Subject: Hand-operated DN63 gate valve for our pump lines

Hello,

We build analysis chambers and need a manual high vacuum gate valve to part the pump from the chamber. Operators shut it before venting one side. Open, it must leave a straight, clear 63 mm bore. We would take 600 a year.

The valve fills an 86 mm gap between two ISO-K63 flanges and hangs from their claw clamps, in any attitude. Its own flanges must follow ISO 1609: Ø95 x 12 mm, with a Ø70 centring recess. It may be 150 mm wide across the line and reach 450 mm from the port axis, handwheel included, whether open or shut. Please stay under 7 kg.

We work down to 1.3e-9 mbar with clean, dry gas. Leakage, through the shut valve or from outside, must stay below 1e-8 mbar·l/s. Shut, it must hold 1 bar from either side. We even out the pressures before opening, but 20 mbar may remain.

We bake the line at 150 °C with the valve open, or 120 °C with it shut. The heating jacket covers the body and leaves the drive free. Some halls fall to -40 °C.

Clockwise must shut it, in no more than 25 turns and with no more than 60 N at the hand. It must stay wherever it is left, also half open. People do haul on these wheels, so it must survive 10 N m at either end of travel.

We expect 10,000 cycles between services, and a service must not mean taking the valve out of the line.

Our price only works if the valve costs you about 500 euros to make. How you get there is up to you.

Regards,
Purchasing, vacuum systems

The designer's answer:

## What the vacuum and the hand ask for

The gate seals on an O-ring of 72.55 mm mean diameter. One bar on that circle gives π/4 × 72.55² × 0.1 = 413 N, from either side. The 20 mbar left at opening gives 8 N. I estimate the ring's own squeeze load at 1 kN, to be tested.

The hand sets the largest load. On a Tr16 x 4 thread with a friction of 0.12, 10 N m becomes 10,000 / (7 × tan 12.3°) = 6.6 kN of thrust at the shut stop. Better grease raises it: at 0.08 it is about 8.2 kN, which every piece in its path has to take.

## Choosing the layout

| Question | Chosen | Rejected, and why |
|---|---|---|
| Path of the gate | straight slide, 130 mm wide overall | Swung aside: 73 mm shift + 81 mm disc + two walls = 159 mm, over the 150 allowed |
| Pressing the seal | two plates spread by balls, port against port | A wedge drags its ring over the seat. One plate pressed from the tracks puts about 1.4 kN into the thin front wall |
| Stem seal | edge-welded bellows, 106.2 mm at full stretch | A sliding ring carries 78 mm of air-wetted stem into the vacuum each cycle. A formed bellows, moving about a third of its length, needs over 200 mm and breaks the height limit |
| Spindle | turns without rising; 397 mm above the port axis | Rising: 397 + 78 = 475 mm, over 450 |
| Body | bent sheet with ribs | From solid, about 5 kg becomes chips, out of a slot 29 mm wide and 209 mm deep. The cost aim rules it out |

## Spreading the gate without rubbing the ring

The stroke has two parts. For 73 mm the whole pack travels, with the O-ring 0.45 mm clear of the seat. Then a stop block lands on the bottom plate's ridge and holds both plates in line with the ports. The carrier goes 5 mm further.

Eight pairs of 6 mm balls sit in the carrier. They roll out of pockets in the plates, up 20° ramps and onto level lands, moving each plate 1.25 mm. The seal plate stops 0.15 mm off its seat, so the ring fills 2.75 mm and is squeezed 22.5%. The support plate rests metal to metal on the opposite port. On level lands, seal load cannot drive the carrier back.

The ramps need 2 × 1 kN × tan 20° = 0.73 kN. With friction and springs I allow 1 kN.

The plates stay in unhardened 304, which saves heat treatment and grinding. Each race therefore has the ball's own radius and is 2.6 mm wide on the land. A leaf spring draws the plates together again. A return spring holds the block down in the carrier with an estimated 9.5 N against about 6 N of plates and block, so the sequence also holds with the wheel underneath.

## Turning the wheel without twisting the bellows

The nut slides in the housing's bore. Its lug runs in a keyway and takes the torque. The hollow stem swallows the spindle. A left-hand thread makes clockwise shut.

Tr16 comes with 2 or 4 mm pitch. At 2 mm the 78 mm stroke takes 39 turns; at 4 mm it takes 19.5. The steeper thread does not hold by itself at low friction. Air on the bellows (86 N) and 14 N of moving weight drive the wheel with 100 × 4 / 2π = 64 N mm. At a friction of 0.08 the thread resists with 58 N mm. The flange of the PTFE-lined spindle bush adds about 22. Needle rollers take the closing thrust, where drag would cost hand force. But on the ramps the ring pushes the gate up onto these needles, without the bush's drag: there, for every 100 N, 58 N mm can't hold 64.

At the open end the nut meets the spindle's collar before the bellows is overstretched.

The spindle doesn't rise, so the wheel looks alike with the gate open or shut. An operator could then vent one side with the gate still open, and the inrush can burst the rotor of a running turbopump. A pointer therefore shows the gate's place: the head of an M3 screw in the nut's lug, seen in a slot along the housing. It stands level with the upper of two milled lines when the gate is open, and with the lower one when it is fully shut. OPEN and SHUT are lasered beside them. A quarter turn short of the shut stop is 1 mm and still squeezes the ring 20.7%, so the eye reads the line closely enough if the wheel stays put there.

## Keeping a thin body straight

A bare 2.5 mm wall spanning 110 mm could bow up to 0.7 mm under 1 bar if its corners gave no restraint. An 8 mm square rib with 44 mm of wall bows about 0.03 mm. The tracks stand on this wall, so its bow would tilt them. A plain 5 mm wall is also stiff, but with a steel housing it brings the valve to about 7.4 kg. Ribs and an aluminium housing keep it near 6 kg.

## Pieces and how they are made at 600 a year

| Pieces | Material | Process | What it asks of the shape |
|---|---|---|---|
| Shell halves, ribs | 304 | laser, brake, TIG | inside radius of one thickness |
| Bottom plate, top flange, bonnet, tracks, carrier | 304 | mill, drill | round inside corners; a weld lip as thin as the wall |
| Ports | 304 | turn | shoulder for welding; both seats fine-turned afterwards |
| Gate plates | 304 | turn, mill | one ball cutter for all races |
| Stem, stem head, bellows flange | 304 | turn, weld | thin lips at the bellows |
| Stop block, dowel, post bush, roller pins | phosphor bronze | mill or turn | slides dry on stainless |
| Leaf and return springs | 301 | laser and form; coil | bend radius of four thicknesses |
| Bellows | 316L | stamped rings, edge welded | guided, stopped at both ends |
| Housing, cap | 6061-T6 | turn, mill, anodise; laser the housing's two words | seats masked |
| Spindle; stem pin; handle pin | 420; 17-4PH; 304 | turn | thread relief, chamfers |
| Drive nut; breather plug | CuSn12; brass | turn | kept on the air side |
| Wheel, handle | phenolic | compression mould | draft; steel inserts in the wheel |

Bought in standard sizes: O-rings in a low-temperature FKM, 440C balls, dry 618/4 ball bearings, AXK 1226 needles, spindle bush, clips, key and screws.

## Building from the inside out

1. Weld a port into each shell half and both tracks into the front half. Close the shell, then add bottom plate, ribs and top flange. Finish the seats and leak test.
2. Weld stem, head and bellows, and screw on the nut. Pass the stem through the bonnet and clamp the bellows flange under the housing. Screw the pointer into the nut's lug through the housing's slot.
3. Build the spindle and its bearings into the cap. Run the spindle into the nut, screw the cap down and fit the wheel.
4. Stack the gate pack and pin it to the stem. Lower everything into the body and tighten eight bonnet screws. Run the gate to both stops and check the pointer against its lines.

The same eight screws release drive and gate for service.

## Check against the brief

| Target | Verdict |
|---|---|
| 63 mm clear bore | Met: 64 mm; the open stop block is level with its top edge |
| 86 mm gap, ISO-K63 | Met: 2 × 43 = 86 mm; Ø95 x 12 mm, recess Ø70 |
| 150 mm wide, 450 mm high | Met: 130 and 397 mm |
| Under 7 kg | Met: about 6 kg (body and bonnet 3.5, gate 1.0, stem and bellows 0.5, drive 0.9) |
| Any attitude | To be tested with the wheel underneath |
| 1.3e-9 mbar; leakage | To be tested with helium, open and shut |
| 1 bar either way | To be tested; from the seal's side, 413 N passes through the balls to the opposite port, and from the other side it presses the seal plate towards its seat |
| Opens against 20 mbar | To be tested; spring estimated at 48 N against 8 N of pressure and 3 N of weight, leaving 37 N to free a ring stuck by the bake |
| Bake; -40 °C | To be tested, with the drive's grease |
| Clockwise, 25 turns | Met: 19.5 |
| 60 N at the hand | To be tested; 1 kN × 7 mm × tan 12.3° / 34 mm = 45 N |
| Stays where left | Not yet met: 80 against 64 N mm holds downward loads, 58 doesn't hold upward ones. Needs a spindle brake or a grease proved above 0.09; both sums are without the bellows' own spring force |
| 10 N m at both ends | To be tested, with a thicker weld lip |
| 10,000 cycles | To be tested, once the balls are relieved |
| Service in the line | Met: eight screws free gate, bellows and all O-rings; the body stays clamped |
| 500 euros | Not costed; needs quotes. Served by the sheet body, unhardened plates, standard bearings and moulded wheel |

Weak spots still open:

- **Ring squeeze:** only 0.09 mm of error brings it down to 20%, so the tolerances must be summed.
- **Ball races:** they will burnish. Ball on ball, (1,000 + 413) / 8 = 177 N gives about 5.6 GPa, over the static limit of 4.2 in ISO 76: more or larger balls are needed.
- **Shut stop:** the bottom plate's weld lip is the most loaded part of the body, at an estimated 0.6 to 0.7 of yield under 6.6 kN, and up to 0.9 under 8.2 kN. At 120 °C 304 keeps only about 0.7 of its yield, so the lip must be thicker. The stem's 0.5 mm shoulder relies on its weld, still to be sized.
- **Bellows:** it moves 78 / 76 = 1.03 mm a fold, and only a cycle test will show its life. Its maker must give the spring rate.
- **Wheel:** 10 N m through the handle alone is 294 N on a phenolic spoke, whose stress isn't worked out. The rim also reaches 7 mm past each port face, 327 mm above the axis; the buyer must say if that is free.
- **Pointer:** it shows on one side of the valve only, and its slot lets dust reach the outside of the bellows and the spindle's greased thread. I must ask which side operators see, and add a clear cover.

design.py (build123d, millimetres) builds the pieces and their assembly, and ends with product, the parts list, where each made piece names the folder of its shop programs. Its other words: bodies: what moves as one, the first standing still; joins: how the copies of a body hold; joints: a tree, each at 0 in the pose drawn; stops: copies that meet at the end of a range; couples: gears, screws, belts and cables; followers: pushed along until they touch; springs: their two ends; order: each copy with the way it comes from, and how far; show: about six seconds of the product at work; stands: false if it is held, hung or bolted down; mounted: what a wall, door or bench holds; bends: pressed aside as the other moves; yearly: how many are made in a year; spec: the ratings, loads, sizes and flows of such a product; lead: screwed in along its way; tolerances: datums, sizes and fits that matter, by piece. Part 1 of 2:

FILE: design.py
"""Manual high vacuum gate valve DN63: ball-locked gate, bellows-sealed stem, ISO-K ports."""
from math import cos, radians, sin, tan

from build123d import *


# Fits and edges
WELD_GAP, PRESS, BEARING_FIT, CLIP_PLAY = 0.1, 0.02, 0.01, 0.05
EDGE = 0.4

# Body; the weld beads at ribs, ports and top flange are left off
BODY_W, BODY_T, WALL = 110, 34, 2.5
BODY_R = 2 * WALL
FLANGE_Z = 209
SHELL_H = FLANGE_Z + 5  # ends inside the top flange, for a weld on the vacuum side
BOTTOM_T, RIDGE_L, RIDGE_W, RIDGE_TOP = 8, 86, 10, 11  # the ridge takes the thrust at the shut stop
BOTTOM_LIP = 3
RIB, RIB_R, RIB_Z = 8, 3, (121, 165)
LABEL_W, LABEL_H, LABEL_T, LABEL_Z = 64, 31, 0.15, 189
TRACK_W, TRACK_H, TRACK_L, TRACK_Z = 15, 8, 195, 12
TRACK_GROOVE, TRACK_FLOOR = 9.2, 2
TRACK_X = BODY_W / 2 - WALL - 1  # its back stands clear of the shell's seam
TRACK_FEET, TRACK_FOOT_L, TRACK_FOOT_H, TRACK_HEEL = (-70, 0, 70), 12, 3, 2
TRACK_SOLE = BODY_T / 2 - WALL  # the feet stand on the front wall and centre the groove
TRACK_RAMP, TRACK_TIP, FLARE_W, FLARE_L = 30, 0.3, 14, 20  # lead-in for the gate

# Ports: ISO 1609, ISO-K63
PORT_Z, BORE, FACE_TO_FACE = 52, 64, 86
ISO_D, ISO_T, RECESS_D, RECESS_H = 95, 12, 70, 4.5
CLAW_IN, CLAW_OUT, CLAW_H = 80, 90, 2
SEAT_D, SEAT_Y, NECK_D = 78, 13.5, 79.5  # both seats are turned in the welded body
SPIGOT_L = BODY_T / 2 - SEAT_Y
PORT_L = FACE_TO_FACE / 2 - SEAT_Y

# Bonnet and top flange
BONNET_L, BONNET_W, BONNET_T, BONNET_R = 130, 64, 8, 3
BONNET_Z = FLANGE_Z + 2 * BONNET_T
END_X, SIDE_X, SCREW_Y = 59, 38, 26  # side screws
END_SCREWS, SIDE_SCREWS = ([(i * x, j * SCREW_Y) for i in (-1, 1) for j in (-1, 1)] for x in (END_X, SIDE_X))
SINK_D, SINK_H = 9.5, 5.2
CORD, GLAND_W, GLAND_H, GLAND_OUT = 2.65, 3.6, 2, 3.3  # ISO 3601 cord, squeezed 25%
BASE_D, BASE_SEAT, BASE_T, BASE_SUNK, BASE_RING = 48.9, 49, 1.5, 3.5, 32.5  # bellows flange
BASE_H, BASE_NIP = 5.5, 0.04  # its rim centres the housing, which clamps it metal to metal
BASE_Z, PILOT_H = BONNET_Z - BASE_SUNK, BASE_H - BASE_SUNK - BASE_NIP
STEM_HOLE = 25

# Gate plates; places count from their middle
RAISED = 29  # above the port's axis
GATE_Z = PORT_Z + RAISED
LIFT, OVERRUN, SPREAD = 73, 5, 1.25  # in the overrun the balls spread each plate
BALL, BALL_HOLE, BALL_R, RAMP = 6, 6.1, 30, 20  # eight pairs share the load on the unhardened plates
BALLS = [(i * BALL_R * cos(radians(a)), BALL_R * sin(radians(a)) + OVERRUN) for i in (-1, 1) for a in (-60, -36, 36, 60)]
RACE_H, RACE_L, CREST_R = 0.3, OVERRUN + 1, 7  # each ball rolls in a race of its own radius, from pocket to land
DISC_D, DISC_T, DISC_Y = 81, SEAT_Y - BALL + RACE_H, BALL - SPREAD - RACE_H
SEAL_T = DISC_T - 0.15  # locked, only its O-ring meets the seat
GATE_RING, GATE_CORD = 69, 3.55  # ISO 3601, squeezed 22.5%
GROOVE_H, GROOVE_MOUTH, GROOVE_ANGLE, GROOVE_VENT = 2.6, 3, 60, 6.1  # dovetail
GROOVE_R = (GATE_RING + GATE_CORD) / 2
GROOVE_FLOOR = GROOVE_MOUTH + 2 * GROOVE_H / tan(radians(GROOVE_ANGLE))
POST_D, POST_HOLE, POST_L = 5.9, 6, 2 * DISC_Y + DISC_T
SLEEVE_D, SLEEVE_HOLE, SLEEVE_L = 11.92, 12, 8.4
LINER_D, LINER_FIT, LINER_L = 8, 8.03, 10.5  # the post's bush
DOWEL_D, DOWEL_L, DOWEL_AT = 5, 18, -26  # well inside the O-ring's groove
DOWEL_HOLE, DOWEL_DEPTH = 5.2, 5
LEAF_L, LEAF_W, LEAF_TIP, LEAF_T = 68, 36, 8, 0.7  # lifts the seal off with 48 N
LEAF_FLAT, LEAF_ARCH, LEAF_R, LEAF_HOLE = 14, 2.8, 3, 6.2
LEAF_FREE = 3  # degrees that each leg is bent further than it sits
NEST, NEST_R, NEST_FLOOR = (73, 38, 10), 4.5, 2.4  # the leaf spring's recess
CLIP_AT = 2 * DISC_Y + NEST_FLOOR + LEAF_ARCH + LEAF_T
CLIP, SMALL_CLIP = (5, 11, 0.7), (3.2, 7, 0.6)  # DIN 6799: groove, outside, thickness

# Carrier, stop block and rollers
CARRIER_W, CARRIER_T, CARRIER_R, CARRIER_TOP = 86, 8.8, 4.5, 45
CARRIER_TOE, CARRIER_HIP = (18, -33), (32, -20)
TONGUE_W, TONGUE_TOP, EYE_AT, EYE_D = 24, 62, 54, 8
VENT_D, VENT_X = 3, 31
BLOCK_W, BLOCK_LEG, BLOCK_T, BLOCK_R = 24, 14, 8.6, 3.5
BLOCK_TOP, BLOCK_NECK, BLOCK_PLAY = 23, -10, 0.15
BLOCK_TOE = RIDGE_TOP - PORT_Z  # on the ridge when the plates are in line with the ports
SPRING_D, SPRING_WIRE, SPRING_COILS, SPRING_FREE = 6.4, 0.8, 13, 26  # 9.5 N, and 17 N when shut
SPRING_HOLE, SPRING_DEPTH, SPRING_VENT = 6.8, 15, 12
ROLLER, ROLLER_AT = (4, 5.6, 9, 2.5), (-12, 37)  # 618/4: bore, inner ring, outside, width
AXLE_PRESS, AXLE_COLLAR, AXLE_D = ROLLER[0] + PRESS, 5.4, ROLLER[0] - BEARING_FIT
AXLE_IN, AXLE_STEP, AXLE_NOSE, SIDE_PLAY = 8, 1, 1.2, 0.3
AXLE_OUT = TRACK_X - TRACK_FLOOR - SIDE_PLAY - CARRIER_W / 2  # the bronze noses guide the gate across the body

# Housing and cap
FOOT, FOOT_T, FOOT_R, FOOT_PITCH = 63, 12, 3, 50
FOOT_SCREWS = [(i * FOOT_PITCH / 2, j * FOOT_PITCH / 2) for i in (-1, 1) for j in (-1, 1)]
LOCK_WASHER = (4.1, 7.6, 0.9)  # DIN 127 B
HOUSING_D, HOUSING_H, HOUSING_BORE = 56, 119, 42
SLIDE_D = HOUSING_BORE - 0.08
CAP_Z, CAP_T = BONNET_Z + HOUSING_H, 10.5
CAP_SPIGOT = 1.5
CAP_PCD, CAP_SINK, CAP_TAP = 48, (6, 3.2), 10
CAP_SCREWS = [(CAP_PCD / 2 * cos(radians(a)), CAP_PCD / 2 * sin(radians(a))) for a in range(30, 360, 60)]
GUIDE_W, GUIDE_TO = 8, 24  # keyway in the bore
PLUG_AT, PLUG_AF, PLUG_HEAD, PLUG_CROWN = 68.5, 10, 2.8, (8, 0.6)  # breather for the bellows, and grease hole
PLUG_THREAD, PLUG_RELIEF, PLUG_BORE, PLUG_SPOT = 5.5, (3.9, 1.2), 1.5, (12, 0.7)
PLUG_X = PLUG_SPOT[1] - HOUSING_D / 2

# The spindle's bearings. Needles take the closing thrust; the vacuum pulls on the bush's flange, whose drag holds the wheel
JOURNAL_D, JOURNAL_HOLE = 11.98, 12.06
BUSH_D, BUSH_L, BUSH_FLANGE = 14, 6, (20, 1)  # ISO 3547, steel-backed PTFE, which bears the heat of a bake
BUSH_SEAT, BUSH_MOUTH = BUSH_L + 0.3, 1  # its end stays off the thrust washer, and a chamfer clears its bend
SHIM = (18, JOURNAL_HOLE, 0.5)  # DIN 988
THRUST_OD, THRUST_WASHER, NEEDLE, NEEDLES = 26, 1, (2, 4.8), 16  # AXK 1226 between two AS 1226
THRUST_H = 2 * THRUST_WASHER + NEEDLE[0]
THRUST_SEAT, THRUST_AT = THRUST_OD + 0.3, CAP_T - BUSH_SEAT
COLLAR_D, COLLAR_FACE, COLLAR_T, COLLAR_Z = 25, 20, 4, CAP_Z + THRUST_AT - THRUST_H

# Drive nut
SCREW_D, LEAD, SCREW_ROOT, SCREW_TIP = 16, 4, 11.5, 1.4  # ISO 2904 Tr16x4 LH
NUT_D, NUT_L, NUT_ROOT, NUT_MOUTH = 19.8, 16, 16.5, 17
NUT_T, NUT_PCD, NUT_SINK = 4, 30, 6.72  # ISO 10642 M3
NUT_SCREWS = [(NUT_PCD / 2 * cos(radians(a)), NUT_PCD / 2 * sin(radians(a))) for a in (60, 120, 240, 300)]
SKIRT_L, SKIRT_BORE = 4.5, 36.2
LUG_W, LUG_TO, LUG_ROOT, LUG_R = GUIDE_W - 0.1, GUIDE_TO - 0.4, 18.5, 2.1  # takes the torque to the housing
OPEN_Z = COLLAR_Z - COLLAR_T - NUT_T  # open, the nut locks on the collar and no bearing takes that thrust
NUT_Z = OPEN_Z - LIFT + RAISED

# Pointer: a screw head on the nut's lug shows in a slot of the housing, between a line for shut and one for open;
# the words SHUT and OPEN, lasered beside the lines, are left off
POINTER_AT, SIGHT_W, SIGHT_OVER = -1.75, 6, 2  # the slot runs on past both stops
SIGHT_Z = [z + POINTER_AT - BONNET_Z for z in (OPEN_Z - LIFT - OVERRUN, OPEN_Z)]
MARK_W, MARK_DEEP = 1, 1

# Stem and bellows
HEAD_D, HEAD_T, HEAD_BORE, HEAD_TAP = 36, 7, 22, 4.75
LIP_T, LIP_GROOVE = 0.4, 1  # thin lips that the bellows is edge welded to
BELLOWS_D, PLY, FOLDS, BELLOWS_FREE = 41, 0.1, 76, 87  # 1 mm of stroke a fold, guided by the housing's bore
BELLOWS_Z = BASE_Z + BASE_T
BELLOWS_L = NUT_Z - HEAD_T - BELLOWS_Z
STEM_D, STEM_SOCKET, STEM_BORE, STEM_DEPTH = 23, 20, 17, 96
STEM_NECK, STEM_SEAT = HEAD_BORE - 0.05, HEAD_T - 1
FORK_T, FORK_GAP, FORK_L, FORK_EYE = 19, CARRIER_T + 0.4, 17, 7
FORK_Z = GATE_Z + EYE_AT - FORK_EYE
STEM_L = NUT_Z - HEAD_T + STEM_SEAT - FORK_Z
PIN_D, PIN_L, PIN_HEAD, PIN_CLIP = EYE_D - 0.04, 21.2, (11, 1.5), FORK_T + 0.1

# Spindle
SCREW_L, RELIEF_D, RELIEF_L = 98, 11, 8
SCREW_START = (NUT_Z + LEAD / 2 - COLLAR_Z) % LEAD - RELIEF_L  # its groove takes the nut's ridge
HUB_Z = CAP_Z + CAP_T + 3.5
JOURNAL_L, CIRCLIP_AT = HUB_Z - COLLAR_Z, THRUST_H + BUSH_SEAT + BUSH_FLANGE[1] + SHIM[2]
CIRCLIP, CIRCLIP_SLOT = (11.5, 15.2, 1), 1.1  # DIN 471
SHAFT_D, SHAFT_FIT, SHAFT_L, END_TAP = 10, 9.98, 20.5, 11
KEY, KEY_L, KEY_AT = 3, 16, 10  # DIN 6885
KEY_SUNK, KEY_HUB, KEYWAY = 1.8, 1.4, 3.04

# Handwheel; heights count from the hub's lower face
HUB_D, HUB_H = 26, 21
INSERT_D, WASHER = 18, (16, 4.3, 1.2)
WHEEL_D, RIM_IN, RIM_LOW, RIM_TOP = 100, 83, 21, 37
RIM_ROUND, RIM_EDGE, DRAFT = 3, 1.5, 1.5
PARTING = RIM_TOP - RIM_EDGE
SPOKE_W, DISH_LOW, DISH_HIGH, BLEND = 30, 11, 26.5, 5
CRANK, BOSS_D, SCREW_SEAT = 34, 24, 25
CUP_D, CUP_H, CUP_EDGE = 14, RIM_TOP - SCREW_SEAT, 1.5  # the handle's insert
SOCKET_D, SOCKET_H = 10.1, 8
GRIP_D, GRIP_WAIST, GRIP_FOOT = 22, 21, 15.5
GRIP_L, GRIP_TAPER, GRIP_EDGE = 54, 23, 2
GRIP_BORE, GRIP_SINK, GRIP_SEAT = 10.3, 15, 47
GRIP_PIN, GRIP_PIN_HEAD, GRIP_SLOT = 10, (14, 4), 2
GRIP_PIN_L = SOCKET_H + GRIP_SEAT + 0.5

UP, DOWN = (Align.CENTER, Align.CENTER, Align.MIN), (Align.CENTER, Align.CENTER, Align.MAX)


def ring(outside, inside, height, z=0):
    with BuildPart() as p:
        with BuildSketch(Plane.XY.offset(z)):
            Circle(outside / 2)
            if inside:
                Circle(inside / 2, mode=Mode.SUBTRACT)
        extrude(amount=height)
    return p.part


def rod(d, height, z=0):
    return ring(d, 0, height, z)


def rims(p, *circles):
    """The round edges given as (diameter, height)."""
    return [e for e in p.edges().filter_by(GeomType.CIRCLE) for d, z in circles
            if abs(e.radius - d / 2) < 0.001 and abs(e.arc_center.Z - z) < 0.001]


def make_shell_half():
    with BuildPart() as p:
        with BuildSketch():
            RectangleRounded(BODY_W, BODY_T, BODY_R)
            RectangleRounded(BODY_W - 2 * WALL, BODY_T - 2 * WALL, BODY_R - WALL, mode=Mode.SUBTRACT)
        extrude(amount=SHELL_H)
        split(bisect_by=Plane.XZ)
        with BuildSketch(Plane.XZ), Locations((0, PORT_Z)):
            Circle(SEAT_D / 2 + WELD_GAP)
        extrude(amount=BODY_T, mode=Mode.SUBTRACT)
    return p.part


def body_outline(out):
    with BuildSketch() as s:
        RectangleRounded(BODY_W + 2 * out, BODY_T + 2 * out, BODY_R + out)
    return s.sketch


def bottom_steps():
    """Outline and height of the weld lip, the plate and its ridge."""
    inset = 2 * (WALL + BOTTOM_LIP)
    with BuildSketch() as plate:
        RectangleRounded(BODY_W - inset, BODY_T - inset, BODY_R)
    with BuildSketch() as ridge:
        SlotOverall(RIDGE_L, RIDGE_W)
    return [(body_outline(-WALL - WELD_GAP), WALL), (plate.sketch, BOTTOM_T), (ridge.sketch, RIDGE_TOP)]


def make_bottom_plate():
    with BuildPart() as p:
        for outline, height in bottom_steps():
            extrude(outline, height)
    return p.part


def make_rib():
    with BuildPart() as p:
        Box(BODY_W, RIB, RIB, align=(Align.CENTER, Align.MAX, Align.MIN))
        fillet(p.edges().filter_by(Axis.Z).group_by(Axis.Y)[0], RIB_R)
    return p.part


def make_track():
    """Both ends are alike, so that it serves on either side."""
    end = TRACK_L / 2
    with BuildPart() as p:
        with BuildSketch(Plane.XZ.offset(-TRACK_W / 2)):
            half = [(end, 0), (end, TRACK_TIP), (end - (TRACK_H - TRACK_TIP) / tan(radians(TRACK_RAMP)), TRACK_H)]
            Polygon(*half, *[(-x, z) for x, z in reversed(half)], align=None)
        extrude(amount=TRACK_W / 2 + TRACK_SOLE - TRACK_FOOT_H)
        with Locations(*[(x, -TRACK_SOLE) for x in TRACK_FEET]):
            Box(TRACK_FOOT_L, TRACK_FOOT_H, TRACK_H, align=(Align.CENTER, Align.MIN, Align.MIN))
        chamfer(p.edges().filter_by(Axis.X).group_by(Axis.Y)[0].group_by(Axis.Z)[0], TRACK_HEEL)  # clears the shell's bend
        with BuildSketch(Plane.XY.offset(TRACK_FLOOR)):
            flank = [(end, FLARE_W / 2), (end - FLARE_L, TRACK_GROOVE / 2), (FLARE_L - end, TRACK_GROOVE / 2), (-end, FLARE_W / 2)]
            Polygon(*flank, *[(-x, -y) for x, y in flank], align=None)
        extrude(amount=TRACK_H, mode=Mode.SUBTRACT)
    return p.part


def make_port():
    with BuildPart() as p:
        add(rod(SEAT_D, SPIGOT_L))
        add(rod(NECK_D, PORT_L - SPIGOT_L, SPIGOT_L))
        add(rod(ISO_D, -ISO_T, PORT_L))
        add(ring(CLAW_OUT, CLAW_IN, CLAW_H, PORT_L - ISO_T), mode=Mode.SUBTRACT)
        with Locations((0, 0, PORT_L)):
            CounterBoreHole(BORE / 2, RECESS_D / 2, RECESS_H)
        chamfer(rims(p, (ISO_D, PORT_L), (ISO_D, PORT_L - ISO_T), (RECESS_D, PORT_L), (BORE, PORT_L - RECESS_H), (BORE, 0), (SEAT_D, 0)), EDGE)
    return p.part


def make_top_flange():
    with BuildPart() as p:
        with BuildSketch():
            RectangleRounded(BONNET_L, BONNET_W, BONNET_R)
            add(body_outline(WELD_GAP), mode=Mode.SUBTRACT)
        extrude(amount=BONNET_T)
        chamfer(p.faces().sort_by(Axis.Z)[-1].outer_wire().edges(), EDGE)
        with BuildSketch(Plane.XY.offset(BONNET_T)):
            add(body_outline(GLAND_OUT + GLAND_W / 2))
            add(body_outline(GLAND_OUT - GLAND_W / 2), mode=Mode.SUBTRACT)
        extrude(amount=-GLAND_H, mode=Mode.SUBTRACT)
        with Locations(*END_SCREWS, *SIDE_SCREWS):
            Hole(5 / 2)
    return p.part


def make_bonnet():
    with BuildPart() as p:
        with BuildSketch():
            RectangleRounded(BONNET_L, BONNET_W, BONNET_R)
        extrude(amount=-BONNET_T)
        chamfer(p.edges().filter_by(Plane.XY), EDGE)
        CounterBoreHole(STEM_HOLE / 2, BASE_SEAT / 2, BASE_SUNK)
        add(ring(BASE_RING + CORD + GLAND_W, BASE_RING + CORD - GLAND_W, -GLAND_H, -BASE_SUNK), mode=Mode.SUBTRACT)
        with Locations(*END_SCREWS, *SIDE_SCREWS):
            CounterBoreHole(5.5 / 2, SINK_D / 2, SINK_H)
        with Locations(*FOOT_SCREWS):
            Hole(4 / 2)
    return p.part


def ball_race():
    """The room that a ball sweeps: pocket, ramp, rounded crest and level land."""
    land = RACE_H - BALL / 2
    with BuildPart() as p:
        with BuildLine(Plane.YZ) as run:
            FilletPolyline((0, land + SPREAD), (-SPREAD / tan(radians(RAMP)), land), (-RACE_L, land), radius=CREST_R)
        ends = [Plane(run.wire() @ at, x_dir=(1, 0, 0), z_dir=run.wire() % at) for at in (0, 1)]
        with BuildSketch(ends[0]):
            Circle(BALL / 2)
        sweep(path=run.wire())
        with Locations(*ends):
            Sphere(BALL / 2)
    return p.part


def gate_disc(thick):
    """Either plate: its back, with the ball races and the dowel's hole, lies on z = 0."""
    with BuildPart() as p:
        add(rod(DISC_D, thick))
        chamfer(rims(p, (DISC_D, 0), (DISC_D, thick)), EDGE)
        race = ball_race()
        with Locations(*BALLS):
            add(race, mode=Mode.SUBTRACT)
        with Locations((0, DOWEL_AT)):
            Cylinder(DOWEL_HOLE / 2, DOWEL_DEPTH, align=UP, mode=Mode.SUBTRACT)
    return p.part


def make_seal_plate():
    with BuildPart() as p:
        add(gate_disc(SEAL_T))
        with BuildSketch(Plane.XZ), Locations((GROOVE_R, SEAL_T - GROOVE_H / 2)):
            Trapezoid(GROOVE_FLOOR, GROOVE_H, GROOVE_ANGLE)
        revolve(axis=Axis.Z, mode=Mode.SUBTRACT)
        with Locations((0, GROOVE_R, SEAL_T)):
            Hole(GROOVE_VENT / 2, GROOVE_H)  # lets the cutter in and vents the groove
        add(rod(POST_D, -POST_L))
        add(ring(POST_D, CLIP[0], CLIP[2] + CLIP_PLAY, -CLIP_AT - CLIP[2]), mode=Mode.SUBTRACT)
    return p.part


def lozenge(length, width, tip, radius=0):
    half = [(length / 2, tip / 2), (LEAF_FLAT / 2, width / 2), (-LEAF_FLAT / 2, width / 2), (-length / 2, tip / 2)]
    with BuildSketch() as s:
        Polygon(*half, *[(-x, -y) for x, y in half], align=None)
        if radius:
            fillet(s.vertices(), radius)
    return s.sketch


def make_support_plate():
    with BuildPart() as p:
        add(gate_disc(DISC_T))
        with BuildSketch(Plane.XY.offset(NEST_FLOOR)):
            add(lozenge(*NEST, NEST_R))
        extrude(amount=DISC_T, mode=Mode.SUBTRACT)
        add(rod(SLEEVE_D, -SLEEVE_L))  # slides in the stop block, and guides the seal plate's post
        Hole(LINER_D / 2)
        with Locations((0, BLOCK_TOP + OVERRUN / 2)):
            Hole(VENT_D / 2)  # vents the shut body to the rear port
    return p.part


def make_post_bush():
    with BuildPart() as p:
        add(ring(LINER_FIT, POST_HOLE, LINER_L))
        chamfer(rims(p, (LINER_FIT, LINER_L)), 0.3)
    return p.part


def make_dowel():
    with BuildPart() as p:
        add(rod(DOWEL_D + PRESS, DOWEL_L))
        chamfer(rims(p, (DOWEL_D + PRESS, DOWEL_L)), 0.3)
    return p.part


def make_leaf_spring():
    with BuildPart() as p:
        with BuildSketch(Plane.XZ):
            with BuildLine():
                arch = [(-LEAF_L / 2, 0), (-LEAF_FLAT / 2, LEAF_ARCH), (LEAF_FLAT / 2, LEAF_ARCH), (LEAF_L / 2, 0)]
                under = FilletPolyline(*arch, radius=LEAF_R)
                over = FilletPolyline(*[(x, z + LEAF_T) for x, z in arch], radius=LEAF_R + LEAF_T)
                Line(under @ 0, over @ 0)
                Line(under @ 1, over @ 1)
            make_face()
        extrude(amount=LEAF_W / 2, both=True)
        extrude(lozenge(LEAF_L, LEAF_W, LEAF_TIP), DISC_T, both=True, mode=Mode.INTERSECT)
        Hole(LEAF_HOLE / 2)
    return p.part


def block_outline(play=0, top=BLOCK_TOP):
    """The stop block hangs in the carrier by its sloping shoulders."""
    leg, head = BLOCK_LEG / 2 + play, BLOCK_W / 2 + play
    half = [(leg, BLOCK_TOE), (leg, BLOCK_NECK + play), (head, BLOCK_NECK + play + head - leg), (head, top)]
    with BuildSketch() as s:
        Polygon(*half, *[(-x, y) for x, y in reversed(half)], align=None)
        fillet(s.vertices(), BLOCK_R)
    return s.sketch


def carrier_window():
    return block_outline(BLOCK_PLAY, BLOCK_TOP + OVERRUN)


def carrier_outline():
    half = [CARRIER_TOE, CARRIER_HIP, (CARRIER_W / 2, CARRIER_HIP[1]), (CARRIER_W / 2, CARRIER_TOP),
            (TONGUE_W / 2, CARRIER_TOP), (TONGUE_W / 2, TONGUE_TOP)]
    with BuildSketch() as s:
        Polygon(*half, *[(-x, y) for x, y in reversed(half)], align=None)
        fillet(s.vertices(), CARRIER_R)
    return s.sketch


def make_carrier():
    with BuildPart() as p:
        extrude(carrier_outline(), CARRIER_T / 2, both=True)
        extrude(carrier_window(), CARRIER_T, both=True, mode=Mode.SUBTRACT)
        with Locations(*BALLS):
            Hole(BALL_HOLE / 2)
        with Locations((0, EYE_AT)):
            Hole(EYE_D / 2)
        for side in (-1, 1):
            with Locations(*[(side * VENT_X, y) for y in ROLLER_AT]):
                Hole(VENT_D / 2)  # vents the roller pin's hole
                Cylinder(ROLLER[0] / 2, CARRIER_W / 2, rotation=(0, side * 90, 0), align=UP, mode=Mode.SUBTRACT)
    return p.part


def make_stop_block():
    with BuildPart() as p:
        extrude(block_outline(), BLOCK_T / 2, both=True)
        Hole(SLEEVE_HOLE / 2)
        with Locations((0, DOWEL_AT)):
            Hole(DOWEL_D / 2)
        with Locations((0, SPRING_VENT)):
            Hole(VENT_D / 2)  # vents the spring's pocket
        with Locations(Location((0, BLOCK_TOP, 0), (90, 0, 0))):
            Cylinder(SPRING_HOLE / 2, SPRING_DEPTH, align=UP, mode=Mode.SUBTRACT)
    return p.part


def make_return_spring():
    return ring(SPRING_D, SPRING_D - 2 * SPRING_WIRE, SPRING_DEPTH + OVERRUN)


def make_roller_pin():
    with BuildPart() as p:
        add(rod(AXLE_PRESS, -AXLE_IN))  # knurled
        add(rod(AXLE_COLLAR, AXLE_STEP))
        add(rod(AXLE_D, AXLE_OUT))
        chamfer(rims(p, (AXLE_PRESS, -AXLE_IN)), 0.3)
        chamfer(rims(p, (AXLE_D, AXLE_OUT)), AXLE_NOSE)
        add(ring(AXLE_D, SMALL_CLIP[0], SMALL_CLIP[2] + CLIP_PLAY, AXLE_STEP + ROLLER[3]), mode=Mode.SUBTRACT)
    return p.part


def make_stem_pin():
    with BuildPart() as p:
        add(rod(PIN_HEAD[0], -PIN_HEAD[1]))
        add(rod(PIN_D, PIN_L))
        chamfer(rims(p, (PIN_D, PIN_L)), 0.3)
        add(ring(PIN_D, CLIP[0], CLIP[2] + CLIP_PLAY, PIN_CLIP), mode=Mode.SUBTRACT)
    return p.part


def make_stem():
    with BuildPart() as p:
        add(rod(STEM_D, STEM_L - STEM_SEAT))
        add(rod(STEM_NECK, STEM_L))
        add(rod(STEM_SOCKET, -NUT_L, STEM_L), mode=Mode.SUBTRACT)
        add(rod(STEM_BORE, -STEM_DEPTH, STEM_L), mode=Mode.SUBTRACT)  # room for the spindle
        Box(STEM_D, FORK_GAP, FORK_L, align=UP, mode=Mode.SUBTRACT)
        with GridLocations(0, FORK_T + STEM_D, 1, 2):
            Box(STEM_D, STEM_D, FORK_L, align=UP, mode=Mode.SUBTRACT)
        with Locations(Location((0, 0, FORK_EYE), (90, 0, 0))):
            Hole(EYE_D / 2)
    return p.part


def make_stem_head():
    with BuildPart() as p:
        add(ring(HEAD_D, HEAD_BORE, -HEAD_T))
        add(ring(BELLOWS_D, HEAD_BORE, LIP_T, -HEAD_T))
        with Locations(*NUT_SCREWS):
            Hole(3 / 2, HEAD_TAP)
    return p.part


def make_bellows():
    return ring(BELLOWS_D, STEM_HOLE, BELLOWS_L)


def make_bellows_flange():
    with BuildPart() as p:
        add(ring(BASE_D, STEM_HOLE, BASE_T))
        add(ring(BASE_D, HOUSING_BORE, BASE_H))
        add(rod(STEM_HOLE + 2 * LIP_GROOVE, BASE_T - LIP_T), mode=Mode.SUBTRACT)
        chamfer(rims(p, (BASE_D, 0), (BASE_D, BASE_H), (HOUSING_BORE, BASE_H)), EDGE)
    return p.part


def screw_groove(root, crest):
    """One turn of the left-hand trapezoidal groove, between two radii."""
    mouth = SCREW_TIP / 2 + abs(crest - root) * tan(radians(15))
    with BuildPart() as p:
        with BuildLine() as turn:
            Helix(LEAD, LEAD, root, lefthand=True)
        with BuildSketch(Plane.XZ):
            Polygon((root, -SCREW_TIP / 2), (crest, -mouth), (crest, mouth), (root, SCREW_TIP / 2), align=None)
        sweep(path=turn.line, is_frenet=True)
    return p.part


def nut_outline():
    with BuildSketch() as s:
        Circle(SLIDE_D / 2)
        split(bisect_by=Plane.YZ.offset(LUG_ROOT), keep=Keep.BOTTOM)
        Rectangle(LUG_TO, LUG_W, align=(Align.MIN, Align.CENTER))
        fillet(s.vertices().sort_by_distance((LUG_ROOT, 0))[:2], LUG_R)
    return s.sketch


def make_drive_nut():
    with BuildPart() as p:
        extrude(Pos(0, 0, -SKIRT_L) * nut_outline(), SKIRT_L + NUT_T)
        add(rod(SKIRT_BORE, -SKIRT_L), mode=Mode.SUBTRACT)  # takes the stem head
        add(rod(NUT_D, -NUT_L))
        chamfer(rims(p, (NUT_D, -NUT_L)), EDGE)
        Hole((SCREW_D - LEAD) / 2)
        for z, turn in ((-NUT_L, 0), (NUT_T, 180)):
            with Locations(Location((0, 0, z), (turn, 0, 0))):
                Cone(NUT_MOUTH / 2, 0, NUT_MOUTH / 2, align=UP, mode=Mode.SUBTRACT)
        groove = screw_groove(NUT_ROOT / 2, SCREW_ROOT / 2)
        for z in range(-NUT_L - LEAD, NUT_T + LEAD, LEAD):
            add(Pos(0, 0, z) * groove, mode=Mode.SUBTRACT)
        with Locations((0, 0, NUT_T)), Locations(*NUT_SCREWS):
            CounterSinkHole(3.4 / 2, NUT_SINK / 2, counter_sink_angle=90)
        with Locations(Location((LUG_TO, 0, POINTER_AT), (0, 90, 0))):
            Hole(3 / 2, 6)  # for the pointer, through into the skirt
    return p.part


def make_breather_plug():
    with BuildPart() as p:
        add(rod(5, -PLUG_THREAD))
        chamfer(rims(p, (5, -PLUG_THREAD)), 0.5)
        add(ring(5, PLUG_RELIEF[0], -PLUG_RELIEF[1]), mode=Mode.SUBTRACT)
        with BuildSketch():
            RegularPolygon(PLUG_AF / 2, 6, major_radius=False)
        extrude(amount=PLUG_HEAD)
        add(rod(*PLUG_CROWN, PLUG_HEAD))
        chamfer(p.edges().sort_by(Axis.Z)[-1], EDGE)
        Hole(PLUG_BORE / 2)
    return p.part


def foot_outline():
    with BuildSketch() as s:
        RectangleRounded(FOOT, FOOT, FOOT_R)
    return s.sketch


def make_housing():
    with BuildPart() as p:
        extrude(foot_outline(), FOOT_T)
        add(rod(HOUSING_D, HOUSING_H))
        Hole(HOUSING_BORE / 2)
        add(rod(BASE_SEAT, PILOT_H), mode=Mode.SUBTRACT)
        chamfer(rims(p, (HOUSING_D, HOUSING_H), (HOUSING_BORE, HOUSING_H), (HOUSING_BORE, PILOT_H)), EDGE)
        with Locations(*FOOT_SCREWS):
            Hole(4.5 / 2)
        with Locations((0, 0, HOUSING_H)), Locations(*CAP_SCREWS):
            Hole(3 / 2, CAP_TAP)
        Box(GUIDE_TO, GUIDE_W, HOUSING_H, align=(Align.MIN, Align.CENTER, Align.MIN), mode=Mode.SUBTRACT)
        with Locations(Location((-HOUSING_D / 2, 0, PLUG_AT), (0, -90, 0))):
            CounterBoreHole(5 / 2, PLUG_SPOT[0] / 2, PLUG_SPOT[1], HOUSING_D / 2)
        with BuildSketch(Plane.YZ), Locations((0, sum(SIGHT_Z) / 2)):
            SlotOverall(LIFT + OVERRUN + SIGHT_W + 2 * SIGHT_OVER, SIGHT_W, rotation=90)
        extrude(amount=HOUSING_D, mode=Mode.SUBTRACT)
        with Locations(*[(HOUSING_D / 2 - MARK_DEEP, 0, z) for z in SIGHT_Z]):
            Box(HOUSING_D, HOUSING_D, MARK_W, align=(Align.MIN, Align.CENTER, Align.CENTER), mode=Mode.SUBTRACT)
    return p.part


def make_cap():
    with BuildPart() as p:
        add(rod(HOUSING_D, CAP_T))
        add(rod(SLIDE_D, -CAP_SPIGOT))
        with Locations((0, 0, CAP_T)), Locations(*CAP_SCREWS):
            CounterBoreHole(3.4 / 2, CAP_SINK[0] / 2, CAP_SINK[1])
        Hole(BUSH_D / 2)
        add(rod(THRUST_SEAT, -THRUST_AT - CAP_SPIGOT, THRUST_AT), mode=Mode.SUBTRACT)
        chamfer(rims(p, (HOUSING_D, 0), (HOUSING_D, CAP_T)), EDGE)
        chamfer(rims(p, (BUSH_D, CAP_T)), BUSH_MOUTH)
    return p.part


def make_spindle():
    with BuildPart() as p:
        add(rod(SCREW_D, -SCREW_L, -COLLAR_T))
        chamfer(rims(p, (SCREW_D, -COLLAR_T - SCREW_L)), LEAD / 2)
        add(ring(SCREW_D, RELIEF_D, -RELIEF_L, -COLLAR_T), mode=Mode.SUBTRACT)
        groove = screw_groove(SCREW_ROOT / 2, NUT_ROOT / 2)
        for z in range(0, SCREW_L, LEAD):
            add(Pos(0, 0, SCREW_START - LEAD - z) * groove, mode=Mode.SUBTRACT)
        add(rod(COLLAR_D, -COLLAR_T))
        chamfer(rims(p, (COLLAR_D, -COLLAR_T)), (COLLAR_D - COLLAR_FACE) / 2)
        add(rod(JOURNAL_D, JOURNAL_L))
        add(ring(JOURNAL_D, CIRCLIP[0], CIRCLIP_SLOT, CIRCLIP_AT), mode=Mode.SUBTRACT)
        add(rod(SHAFT_FIT, SHAFT_L, JOURNAL_L))
        chamfer(p.edges().sort_by(Axis.Z)[-1], EDGE)
        add(rod(4, -END_TAP, JOURNAL_L + SHAFT_L), mode=Mode.SUBTRACT)
        with BuildSketch(Plane.YZ.offset(SHAFT_D / 2 - KEY_SUNK)), Locations((0, JOURNAL_L + KEY_AT)):
            SlotOverall(KEY_L, KEY, rotation=90)
        extrude(amount=KEY, mode=Mode.SUBTRACT)
    return p.part


def make_hub_insert():
    with BuildPart() as p:
        add(ring(INSERT_D, SHAFT_D, HUB_H))  # knurled
        Box(SHAFT_D / 2 + KEY_HUB, KEYWAY, HUB_H, align=(Align.MIN, Align.CENTER, Align.MIN), mode=Mode.SUBTRACT)
    return p.part


def cup_blank():
    with BuildPart() as p:
        add(rod(CUP_D, -CUP_H))  # knurled
        chamfer(rims(p, (CUP_D, -CUP_H)), CUP_EDGE)
    return p.part


def make_handle_insert():
    with BuildPart() as p:
        add(cup_blank())
        CounterBoreHole(4.5 / 2, SOCKET_D / 2, SOCKET_H)
    return p.part


def make_handwheel():
    lean = (PARTING - RIM_LOW) * tan(radians(DRAFT))
    outer, inner = WHEEL_D / 2, RIM_IN / 2
    with BuildPart() as p:
        with BuildSketch(Plane.XZ) as dish:  # the hub, and the dish that the two spokes are cut from
            Polygon((0, 0), (HUB_D / 2, 0), (HUB_D / 2 + 0.3, DISH_LOW), (inner + 4, DISH_HIGH), (inner + 4, PARTING),
                    (inner, PARTING), (HUB_D / 2, HUB_H), (0, HUB_H), align=None)
            fillet(dish.vertices().sort_by_distance((HUB_D / 2, DISH_LOW))[0], BLEND)
        revolve(axis=Axis.Z)
        with BuildSketch(Plane.XY.offset(RIM_TOP)):
            Rectangle(SPOKE_W, 2 * WHEEL_D)
        extrude(amount=-RIM_TOP, taper=DRAFT, mode=Mode.INTERSECT)
        with BuildSketch(Plane.XZ) as rim:
            Polygon((inner + lean, RIM_LOW), (outer - lean, RIM_LOW), (outer, PARTING), (outer, RIM_TOP), (inner, RIM_TOP), (inner, PARTING), align=None)
            fillet(rim.vertices().group_by(Axis.Y)[0], RIM_ROUND)
            fillet(rim.vertices().group_by(Axis.Y)[-1], RIM_EDGE - 0.1)
        revolve(axis=Axis.Z)
        with Locations((0, -CRANK, RIM_TOP)):
            Cone(BOSS_D / 2 + 0.5, BOSS_D / 2, RIM_TOP - SCREW_SEAT, align=DOWN)
        add(Pos(0, -CRANK, RIM_TOP) * cup_blank(), mode=Mode.SUBTRACT)
        with Locations((0, -CRANK)):
            Cone(4.4, 3.8, SCREW_SEAT, align=UP, mode=Mode.SUBTRACT)
        Hole(INSERT_D / 2)
    return p.part


def make_handle():
    with BuildPart() as p:
        Cone(GRIP_FOOT / 2, GRIP_WAIST / 2, GRIP_TAPER, align=UP)
        with Locations((0, 0, GRIP_TAPER)):
            Cone(GRIP_WAIST / 2, GRIP_D / 2, GRIP_L - GRIP_TAPER, align=UP)
        fillet(rims(p, (GRIP_D, GRIP_L)), GRIP_EDGE)
        with Locations((0, 0, GRIP_L)):
            Cone(GRIP_SINK / 2, GRIP_SINK / 2 + 0.2, GRIP_L - GRIP_SEAT, align=DOWN, mode=Mode.SUBTRACT)
            Hole(GRIP_BORE / 2)
    return p.part


def make_handle_pin():
    with BuildPart() as p:
        add(rod(GRIP_PIN, GRIP_PIN_L))
        add(rod(*GRIP_PIN_HEAD, GRIP_PIN_L))
        chamfer(rims(p, (GRIP_PIN, 0)), 0.5)
        add(rod(4, END_TAP), mode=Mode.SUBTRACT)
        with Locations((0, 0, GRIP_PIN_L + GRIP_PIN_HEAD[1])):
            Box(GRIP_PIN_HEAD[0], GRIP_SLOT, GRIP_SLOT, align=DOWN, mode=Mode.SUBTRACT)  # screwdriver slot
    return p.part


# Standard parts; rollers and clips are plain rings
def cap_screw(d, length):
    head, key = {3: (5.5, 2.5), 4: (7, 3), 5: (8.5, 4)}[d]
    with BuildPart() as p:
        add(rod(head, d))
        add(rod(d, -length))
        chamfer(rims(p, (head, d), (d, -length)), d / 10)
        with BuildSketch(Plane.XY.offset(d)):
            RegularPolygon(key / 2, 6, major_radius=False)
        extrude(amount=-0.55 * d, mode=Mode.SUBTRACT)
    return p.part


def make_nut_screw():
    with BuildPart() as p:
        Cone(3 / 2, NUT_SINK / 2, 1.86, align=DOWN)
        add(rod(3, -8))
        with BuildSketch():
            RegularPolygon(1, 6, major_radius=False)
        extrude(amount=-1.3, mode=Mode.SUBTRACT)
    return p.part


def open_ring(inside, outside, thick, gap):
    with BuildPart() as p:
        add(ring(outside, inside, thick))
        Box(outside, gap, thick, align=(Align.MIN, Align.CENTER, Align.MIN), mode=Mode.SUBTRACT)
    return p.part


def o_ring(bore, cord):
    with BuildPart() as p:
        Torus((bore + cord) / 2, cord / 2)
    return p.part


def make_bonnet_ring():
    path = body_outline(GLAND_OUT).wire()
    with BuildPart() as p:
        with BuildSketch(Plane(path @ 0, z_dir=path % 0)):
            Circle(CORD / 2)
        sweep(path=path)
    return p.part


def make_thrust_needles():
    with BuildPart() as p:
        add(ring(THRUST_OD - 0.2, JOURNAL_HOLE, 1.5, -0.75))  # the cage
        with PolarLocations((JOURNAL_D + THRUST_OD) / 4, NEEDLES):
            Cylinder(NEEDLE[0] / 2, NEEDLE[1], rotation=(0, 90, 0))
    return p.part


def make_spindle_bush():
    with BuildPart() as p:
        add(rod(*BUSH_FLANGE))
        add(rod(BUSH_D, -BUSH_L))
        Hole(JOURNAL_HOLE / 2)
    return p.part


def make_key():
    with BuildPart() as p:
        with BuildSketch():
            SlotOverall(KEY_L, KEY)
        extrude(amount=KEY)
    return p.part

if __name__ == "__main__":
    FRONT, BACK, RIGHT, LEFT, FLIP = (90, 0, 0), (90, 180, 0), (0, 90, 0), (0, -90, 0), (180, 0, 0)
    both = [Rot(0, 0, 0), Rot(0, 0, 180)]
    axles = [side * Location((CARRIER_W / 2, 0, GATE_Z + z), RIGHT) for side in both for z in ROLLER_AT]
    shell, port, rib, track, roller_pin = make_shell_half(), make_port(), make_rib(), make_track(), make_roller_pin()
    clip, small_clip = open_ring(*CLIP, 4), open_ring(*SMALL_CLIP, 2.6)
    thrust_washer = ring(THRUST_OD, JOURNAL_HOLE, THRUST_WASHER)
    assembly = Compound(children=[
        *[side * shell for side in both],  # Shell half
        *[side * Location((0, -SEAT_Y, PORT_Z), FRONT) * port for side in both],  # Port
        *[side * Pos(0, -BODY_T / 2, z) * rib for side in both for z in RIB_Z],  # Rib
        *[Location((x, 0, TRACK_Z + TRACK_L / 2), way) * track for x, way in ((TRACK_X, LEFT), (-TRACK_X, RIGHT))],  # Track
        Location() * make_bottom_plate(),  # Bottom plate-1
        Pos(0, 0, FLANGE_Z) * make_top_flange(),  # Top flange-1
        Location((0, -BODY_T / 2, LABEL_Z), FRONT) * Box(LABEL_W, LABEL_H, LABEL_T, align=UP),  # Label-1
        Pos(0, 0, FLANGE_Z + BONNET_T - GLAND_H / 2) * make_bonnet_ring(),  # Bonnet O-ring-1
        Pos(0, 0, BONNET_Z) * make_bonnet(),  # Bonnet-1
        *[Pos(x, y, BONNET_Z - SINK_H) * cap_screw(5, 12) for x, y in END_SCREWS],  # Bonnet end screw
        *[Pos(x, y, BONNET_Z - SINK_H) * cap_screw(5, 10) for x, y in SIDE_SCREWS],  # Bonnet side screw
        Location((0, -DISC_Y, GATE_Z), FRONT) * make_seal_plate(),  # Seal plate-1
        Location((0, GROOVE_H - DISC_Y - SEAL_T - GATE_CORD / 2, GATE_Z), FRONT) * o_ring(GATE_RING, GATE_CORD),  # Gate O-ring-1
        Location((0, DISC_Y, GATE_Z), BACK) * make_support_plate(),  # Support plate-1
        Location((0, DISC_Y - SLEEVE_L, GATE_Z), BACK) * make_post_bush(),  # Post bush-1
        Location((0, DISC_Y + NEST_FLOOR, GATE_Z), BACK) * make_leaf_spring(),  # Leaf spring-1
        Location((0, CLIP_AT - DISC_Y, GATE_Z), BACK) * clip,  # Clip-1
        Location((0, 0, GATE_Z), FRONT) * make_carrier(),  # Carrier-1
        *[Pos(x, y, GATE_Z + z) * Sphere(BALL / 2) for y in (-BALL / 2, BALL / 2) for x, z in BALLS],  # Ball
        Location((0, 0, GATE_Z), FRONT) * make_stop_block(),  # Stop block-1
        Location((0, DOWEL_L / 2, GATE_Z + DOWEL_AT), FRONT) * make_dowel(),  # Dowel-1
        Pos(0, 0, GATE_Z + BLOCK_TOP - SPRING_DEPTH) * make_return_spring(),  # Return spring-1
        *[at * roller_pin for at in axles],  # Roller pin
        *[at * Pos(0, 0, AXLE_STEP) * ring(ROLLER[1], ROLLER[0], ROLLER[3]) for at in axles],  # Roller inner ring
        *[at * Pos(0, 0, AXLE_STEP) * ring(ROLLER[2], ROLLER[1], ROLLER[3]) for at in axles],  # Roller outer ring
        *[at * Pos(0, 0, AXLE_STEP + ROLLER[3]) * small_clip for at in axles],  # Roller clip
        Pos(0, 0, FORK_Z) * make_stem(),  # Stem-1
        Location((0, -FORK_T / 2, GATE_Z + EYE_AT), BACK) * make_stem_pin(),  # Stem pin-1
        Location((0, PIN_CLIP - FORK_T / 2, GATE_Z + EYE_AT), BACK) * clip,  # Clip-2
        Pos(0, 0, NUT_Z) * make_stem_head(),  # Stem head-1
        Pos(0, 0, BELLOWS_Z) * make_bellows(),  # Bellows-1
        Pos(0, 0, BASE_Z) * make_bellows_flange(),  # Bellows flange-1
        Pos(0, 0, BASE_Z - GLAND_H / 2) * o_ring(BASE_RING, CORD),  # Bellows O-ring-1
        Pos(0, 0, NUT_Z) * make_drive_nut(),  # Drive nut-1
        *[Pos(x, y, NUT_Z + NUT_T) * make_nut_screw() for x, y in NUT_SCREWS],  # Nut screw
        Location((LUG_TO, 0, NUT_Z + POINTER_AT), RIGHT) * cap_screw(3, 5),  # Pointer screw-1
        Pos(0, 0, BONNET_Z) * make_housing(),  # Housing-1
        Location((PLUG_X, 0, BONNET_Z + PLUG_AT), LEFT) * make_breather_plug(),  # Breather plug-1
        *[Pos(x, y, BONNET_Z + FOOT_T) * open_ring(*LOCK_WASHER, 0.3) for x, y in FOOT_SCREWS],  # Lock washer
        *[Pos(x, y, BONNET_Z + FOOT_T + LOCK_WASHER[2]) * cap_screw(4, 20) for x, y in FOOT_SCREWS],  # Foot screw
        Pos(0, 0, CAP_Z) * make_cap(),  # Cap-1
        *[Pos(x, y, CAP_Z + CAP_T - CAP_SINK[1]) * cap_screw(3, 16) for x, y in CAP_SCREWS],  # Cap screw
        Pos(0, 0, COLLAR_Z) * make_spindle(),  # Spindle-1
        *[Pos(0, 0, COLLAR_Z + z) * thrust_washer for z in (0, THRUST_H - THRUST_WASHER)],  # Thrust washer
        Pos(0, 0, COLLAR_Z + THRUST_H / 2) * make_thrust_needles(),  # Thrust needles-1
        Pos(0, 0, CAP_Z + CAP_T) * make_spindle_bush(),  # Spindle bush-1
        Pos(0, 0, CAP_Z + CAP_T + BUSH_FLANGE[1]) * ring(*SHIM),  # Shim-1
        Pos(0, 0, COLLAR_Z + CIRCLIP_AT) * open_ring(*CIRCLIP, 3.3),  # Circlip-1
        Location((SHAFT_D / 2 - KEY_SUNK, 0, HUB_Z + KEY_AT), RIGHT) * make_key(),  # Key-1
        Pos(0, 0, HUB_Z) * make_hub_insert(),  # Hub insert-1
        Pos(0, -CRANK, HUB_Z + RIM_TOP) * make_handle_insert(),  # Handle insert-1
        Pos(0, 0, HUB_Z) * make_handwheel(),  # Handwheel-1
        Pos(0, 0, HUB_Z + HUB_H) * ring(*WASHER),  # Wheel washer-1
        Pos(0, 0, HUB_Z + HUB_H + WASHER[2]) * cap_screw(4, 10),  # Wheel screw-1
        Location((0, -CRANK, HUB_Z + SCREW_SEAT), FLIP) * cap_screw(4, 10),  # Wheel screw-2
        Pos(0, -CRANK, HUB_Z + RIM_TOP - SOCKET_H) * make_handle_pin(),  # Handle pin-1
        Pos(0, -CRANK, HUB_Z + RIM_TOP + 0.2) * make_handle(),  # Handle-1
    ])


def copies(name, n=4, first=1):
    return [f"{name}-{i}" for i in range(first, first + n)]


def put(names, way=None, travel=40):
    step = {"put": [names] if isinstance(names, str) else names}
    return step | {"from": way, "travel": travel} if way else step


STEEL, ALUMINIUM = "stainless steel 304", "aluminium 6061-T6"
MADE = {
    **dict.fromkeys(["Shell half", "Rib", "Bottom plate", "Top flange", "Bonnet"], (STEEL, "bead-blasted stainless")),
    **dict.fromkeys(["Port", "Track", "Seal plate", "Support plate", "Carrier", "Stem", "Stem head", "Bellows flange", "Handle pin"], (STEEL, "stainless")),
    **dict.fromkeys(["Stop block", "Dowel", "Post bush", "Roller pin"], ("phosphor bronze", "bronze")),  # free of zinc and lead; slides on stainless in vacuum
    **dict.fromkeys(["Housing", "Cap"], (ALUMINIUM, "black anodised")),
    **dict.fromkeys(["Leaf spring", "Return spring"], ("stainless spring steel 301", "stainless")),
    "Bellows": ("stainless steel 316L", "stainless"),
    "Drive nut": ("bronze CuSn12", "bronze"),
    "Breather plug": ("brass C360", "brass"),
    "Stem pin": ("stainless steel 17-4PH", "stainless"),
    "Spindle": ("stainless steel 420", "stainless"),
    **dict.fromkeys(["Hub insert", "Handle insert"], ("free-cutting steel 11SMnPb30", "zinc steel")),
    "Handwheel": ("bakelite", "black plastic"),
    "Handle": ("bakelite", "black plastic"),
}
A2 = {"material": STEEL, "finish": "stainless"}
SPRINGY = {"material": "stainless spring steel 301", "finish": "stainless"}
HARD = {"material": "stainless steel 440C", "finish": "stainless"}
FKM = {"material": "rubber FKM", "finish": "black rubber"}  # a low-temperature compound, for -40 C
GROUND = {"material": "bearing steel 100Cr6", "finish": "ground steel"}
DRY_BEARING = {"bought": "open stainless ball bearing 618/4, 4 x 9 x 2.5, for vacuum: no grease, WS2 dry film, bakes to 250 C", **HARD}
pieces = {name: {"folder": name.lower().replace(" ", "_"), "material": m, "finish": f} for name, (m, f) in MADE.items()} | {
    "Label": {"bought": "self-adhesive polyester label 64 x 31", "material": "PET", "finish": "white plastic", "grams": 0.4},
    "Gate O-ring": {"bought": f"ORING {GATE_RING}x{GATE_CORD}", **FKM},
    "Bellows O-ring": {"bought": f"ORING {BASE_RING}x{CORD}", **FKM},
    "Bonnet O-ring": {"bought": "O-ring ISO 3601 92.5 x 2.65, FKM", "grams": 3, **FKM},
    "Bonnet end screw": {"bought": "ISO4762 M5x12", **A2},
    "Bonnet side screw": {"bought": "ISO4762 M5x10", **A2},
    "Foot screw": {"bought": "ISO4762 M4x20", **A2},
    "Cap screw": {"bought": "ISO4762 M3x16", **A2},
    "Nut screw": {"bought": "ISO10642 M3x8", **A2},
    "Pointer screw": {"bought": "ISO4762 M3x5", **A2},
    "Wheel screw": {"bought": "ISO4762 M4x10", **A2},
    "Lock washer": {"bought": "spring lock washer M4, DIN 127 B, 4.1 x 7.6 x 0.9", "grams": 0.2, **SPRINGY},
    "Wheel washer": {"bought": "large or penny washer M4, 16 x 1.2, zinc steel", "material": "mild steel", "finish": "zinc steel", "grams": 1.8},
    "Ball": {"bought": f"BALL {BALL}", **HARD},
    "Clip": {"bought": "DIN6799 5", **SPRINGY},
    "Roller clip": {"bought": "DIN6799 3.2", **SPRINGY},
    "Roller inner ring": DRY_BEARING | {"grams": 0.2},
    "Roller outer ring": DRY_BEARING | {"grams": 0.5},
    "Spindle bush": {"bought": "flanged composite bush 12 x 14 x 7, flange 20", "material": "mild steel strip with sintered bronze and PTFE lining", "finish": "tin-plated steel", "grams": 3.35},
    "Shim": {"bought": "shim ring 12 x 18 x 0.5, steel, DIN 988", "material": "steel strip, cold rolled", "finish": "steel", "grams": 0.55},
    "Thrust washer": {"bought": "hardened thrust washer AS 1226, 12 x 26 x 1", "grams": 3.3, **GROUND},
    "Thrust needles": {"bought": "needle roller thrust bearing AXK 1226, 12 x 26 x 2", "grams": 3, **GROUND},
    "Circlip": {"bought": "shaft circlip DIN 471 12 x 1, groove 11.5 x 1.1", "material": "spring steel", "finish": "blackened spring steel", "grams": 0.5, "flexible": True},
    "Key": {"bought": "parallel key DIN6885 A 3 x 3 x 16, steel C45", "material": "steel C45", "finish": "bright steel", "grams": 1.1},
}
pieces["Leaf spring"]["flexible"] = True
pieces["Breather plug"]["threads"] = [{"male": True, "d": 5, "pitch": 0.8, "from": [0, 0, -PLUG_RELIEF[1]], "to": [0, 0, -PLUG_THREAD]}]
pieces["Housing"]["threads"] = [{"male": False, "d": 5, "pitch": 0.8, "from": [PLUG_X, 0, PLUG_AT], "to": [-HOUSING_BORE / 2, 0, PLUG_AT]}]

X, Y, Z, NX, NY, NZ = [1, 0, 0], [0, 1, 0], [0, 0, 1], [-1, 0, 0], [0, -1, 0], [0, 0, -1]
SHUT, OPEN = -RAISED - OVERRUN, LIFT - RAISED
SHUT_TURN, OPEN_TURN = SHUT * 360 / LEAD, OPEN * 360 / LEAD
FRONT_BALLS, REAR_BALLS = (copies("Ball", len(BALLS), first) for first in (1, 1 + len(BALLS)))
ROLLERS = [(side * (CARRIER_W / 2 + AXLE_STEP + ROLLER[3] / 2), 0, GATE_Z + z) for side in (1, -1) for z in ROLLER_AT]

product = {
    "name": "Manual high vacuum gate valve DN63 ISO-K",
    "yearly": 600,
    "pieces": pieces,
    "bodies": {
        "body": ["Shell half-1"],
        "spindle": ["Spindle-1", "Thrust washer-1", "Shim-1", "Circlip-1", "Key-1", "Hub insert-1",
                    "Handle insert-1", "Handwheel-1", "Wheel washer-1", "Handle pin-1", *copies("Wheel screw", 2)],
        "handle": ["Handle-1"],
        "cage": ["Thrust needles-1"],
        "carriage": ["Drive nut-1", "Stem head-1", "Stem-1", "Stem pin-1", "Clip-2", "Carrier-1", *copies("Nut screw"), "Pointer screw-1",
                     *FRONT_BALLS, *REAR_BALLS, *copies("Roller pin"), *copies("Roller inner ring"), *copies("Roller clip")],  # the balls turn freely in their holes
        "stop block": ["Stop block-1", "Dowel-1"],
        "seal plate": ["Seal plate-1", "Gate O-ring-1", "Leaf spring-1", "Clip-1"],
        "support plate": ["Support plate-1", "Post bush-1"],
        **{f"roller {i}": [name] for i, name in enumerate(copies("Roller outer ring"), 1)},
    },
    "joins": [  # welds are TIG, on the bellows laser
        ["Shell half-1", "Shell half-2", "weld"],  # butt welds, right through, with argon inside
        *[["Bottom plate-1", half, "weld"] for half in copies("Shell half", 2)],  # right through the lip, likewise
        *[[f"Port-{i}", f"Shell half-{i}", "weld"] for i in (1, 2)],  # on the vacuum side
        *[["Top flange-1", half, "weld"] for half in copies("Shell half", 2)],  # on the vacuum side, and stitched outside
        *[[name, "Shell half-1", "weld"] for name in copies("Track", 2)],  # one stitch a foot; its other three sides stay open
        *[[f"Rib-{i}", f"Shell half-{(i + 1) // 2}", "weld"] for i in (1, 2, 3, 4)],
        ["Stem head-1", "Stem-1", "weld"],
        ["Bellows-1", "Bellows flange-1", "weld"],  # its upper end is welded to the stem head too
        *[[name, "Carrier-1", "press"] for name in copies("Roller pin")],
        ["Dowel-1", "Stop block-1", "press"],
        ["Post bush-1", "Support plate-1", "press"],
        ["Spindle bush-1", "Cap-1", "press"],
        *[["Handwheel-1", name, "overmould"] for name in ("Hub insert-1", "Handle insert-1")],
        ["Wheel screw-1", "Spindle-1", "glue"], ["Wheel screw-2", "Handle pin-1", "glue"],  # thread locker, on the air side only
        *[[name, "Stem head-1", "glue"] for name in copies("Nut screw")],
        ["Pointer screw-1", "Drive nut-1", "glue"],
        ["Label-1", "Shell half-1", "glue"],
    ],
    "joints": [
        {"name": "wheel", "type": "hinge", "on": "body", "moves": "spindle", "at": [0, 0, CAP_Z + CAP_T - BUSH_L / 2], "axis": Z, "range": [SHUT_TURN, OPEN_TURN]},
        {"name": "handle", "type": "hinge", "on": "spindle", "moves": "handle", "at": [0, -CRANK, HUB_Z + RIM_TOP + GRIP_L / 2], "axis": Z},
        {"name": "cage", "type": "hinge", "on": "body", "moves": "cage", "at": [0, 0, COLLAR_Z + THRUST_H / 2], "axis": Z},
        {"name": "stroke", "type": "slide", "on": "body", "moves": "carriage", "at": [0, 0, NUT_Z], "axis": Z, "range": [SHUT, OPEN]},
        {"name": "overrun", "type": "slide", "on": "carriage", "moves": "stop block", "at": [0, 0, GATE_Z + DOWEL_AT], "axis": Z, "range": [0, OVERRUN]},
        {"name": "brace", "type": "slide", "on": "stop block", "moves": "support plate", "at": [0, DISC_Y, GATE_Z], "axis": Y, "range": [0, SPREAD]},
        {"name": "seal", "type": "slide", "on": "support plate", "moves": "seal plate", "at": [0, 0, GATE_Z], "axis": NY, "range": [0, 2 * SPREAD]},
        *[{"name": f"roller {i}", "type": "hinge", "on": "carriage", "moves": f"roller {i}", "at": at, "axis": X} for i, at in enumerate(ROLLERS, 1)],
    ],
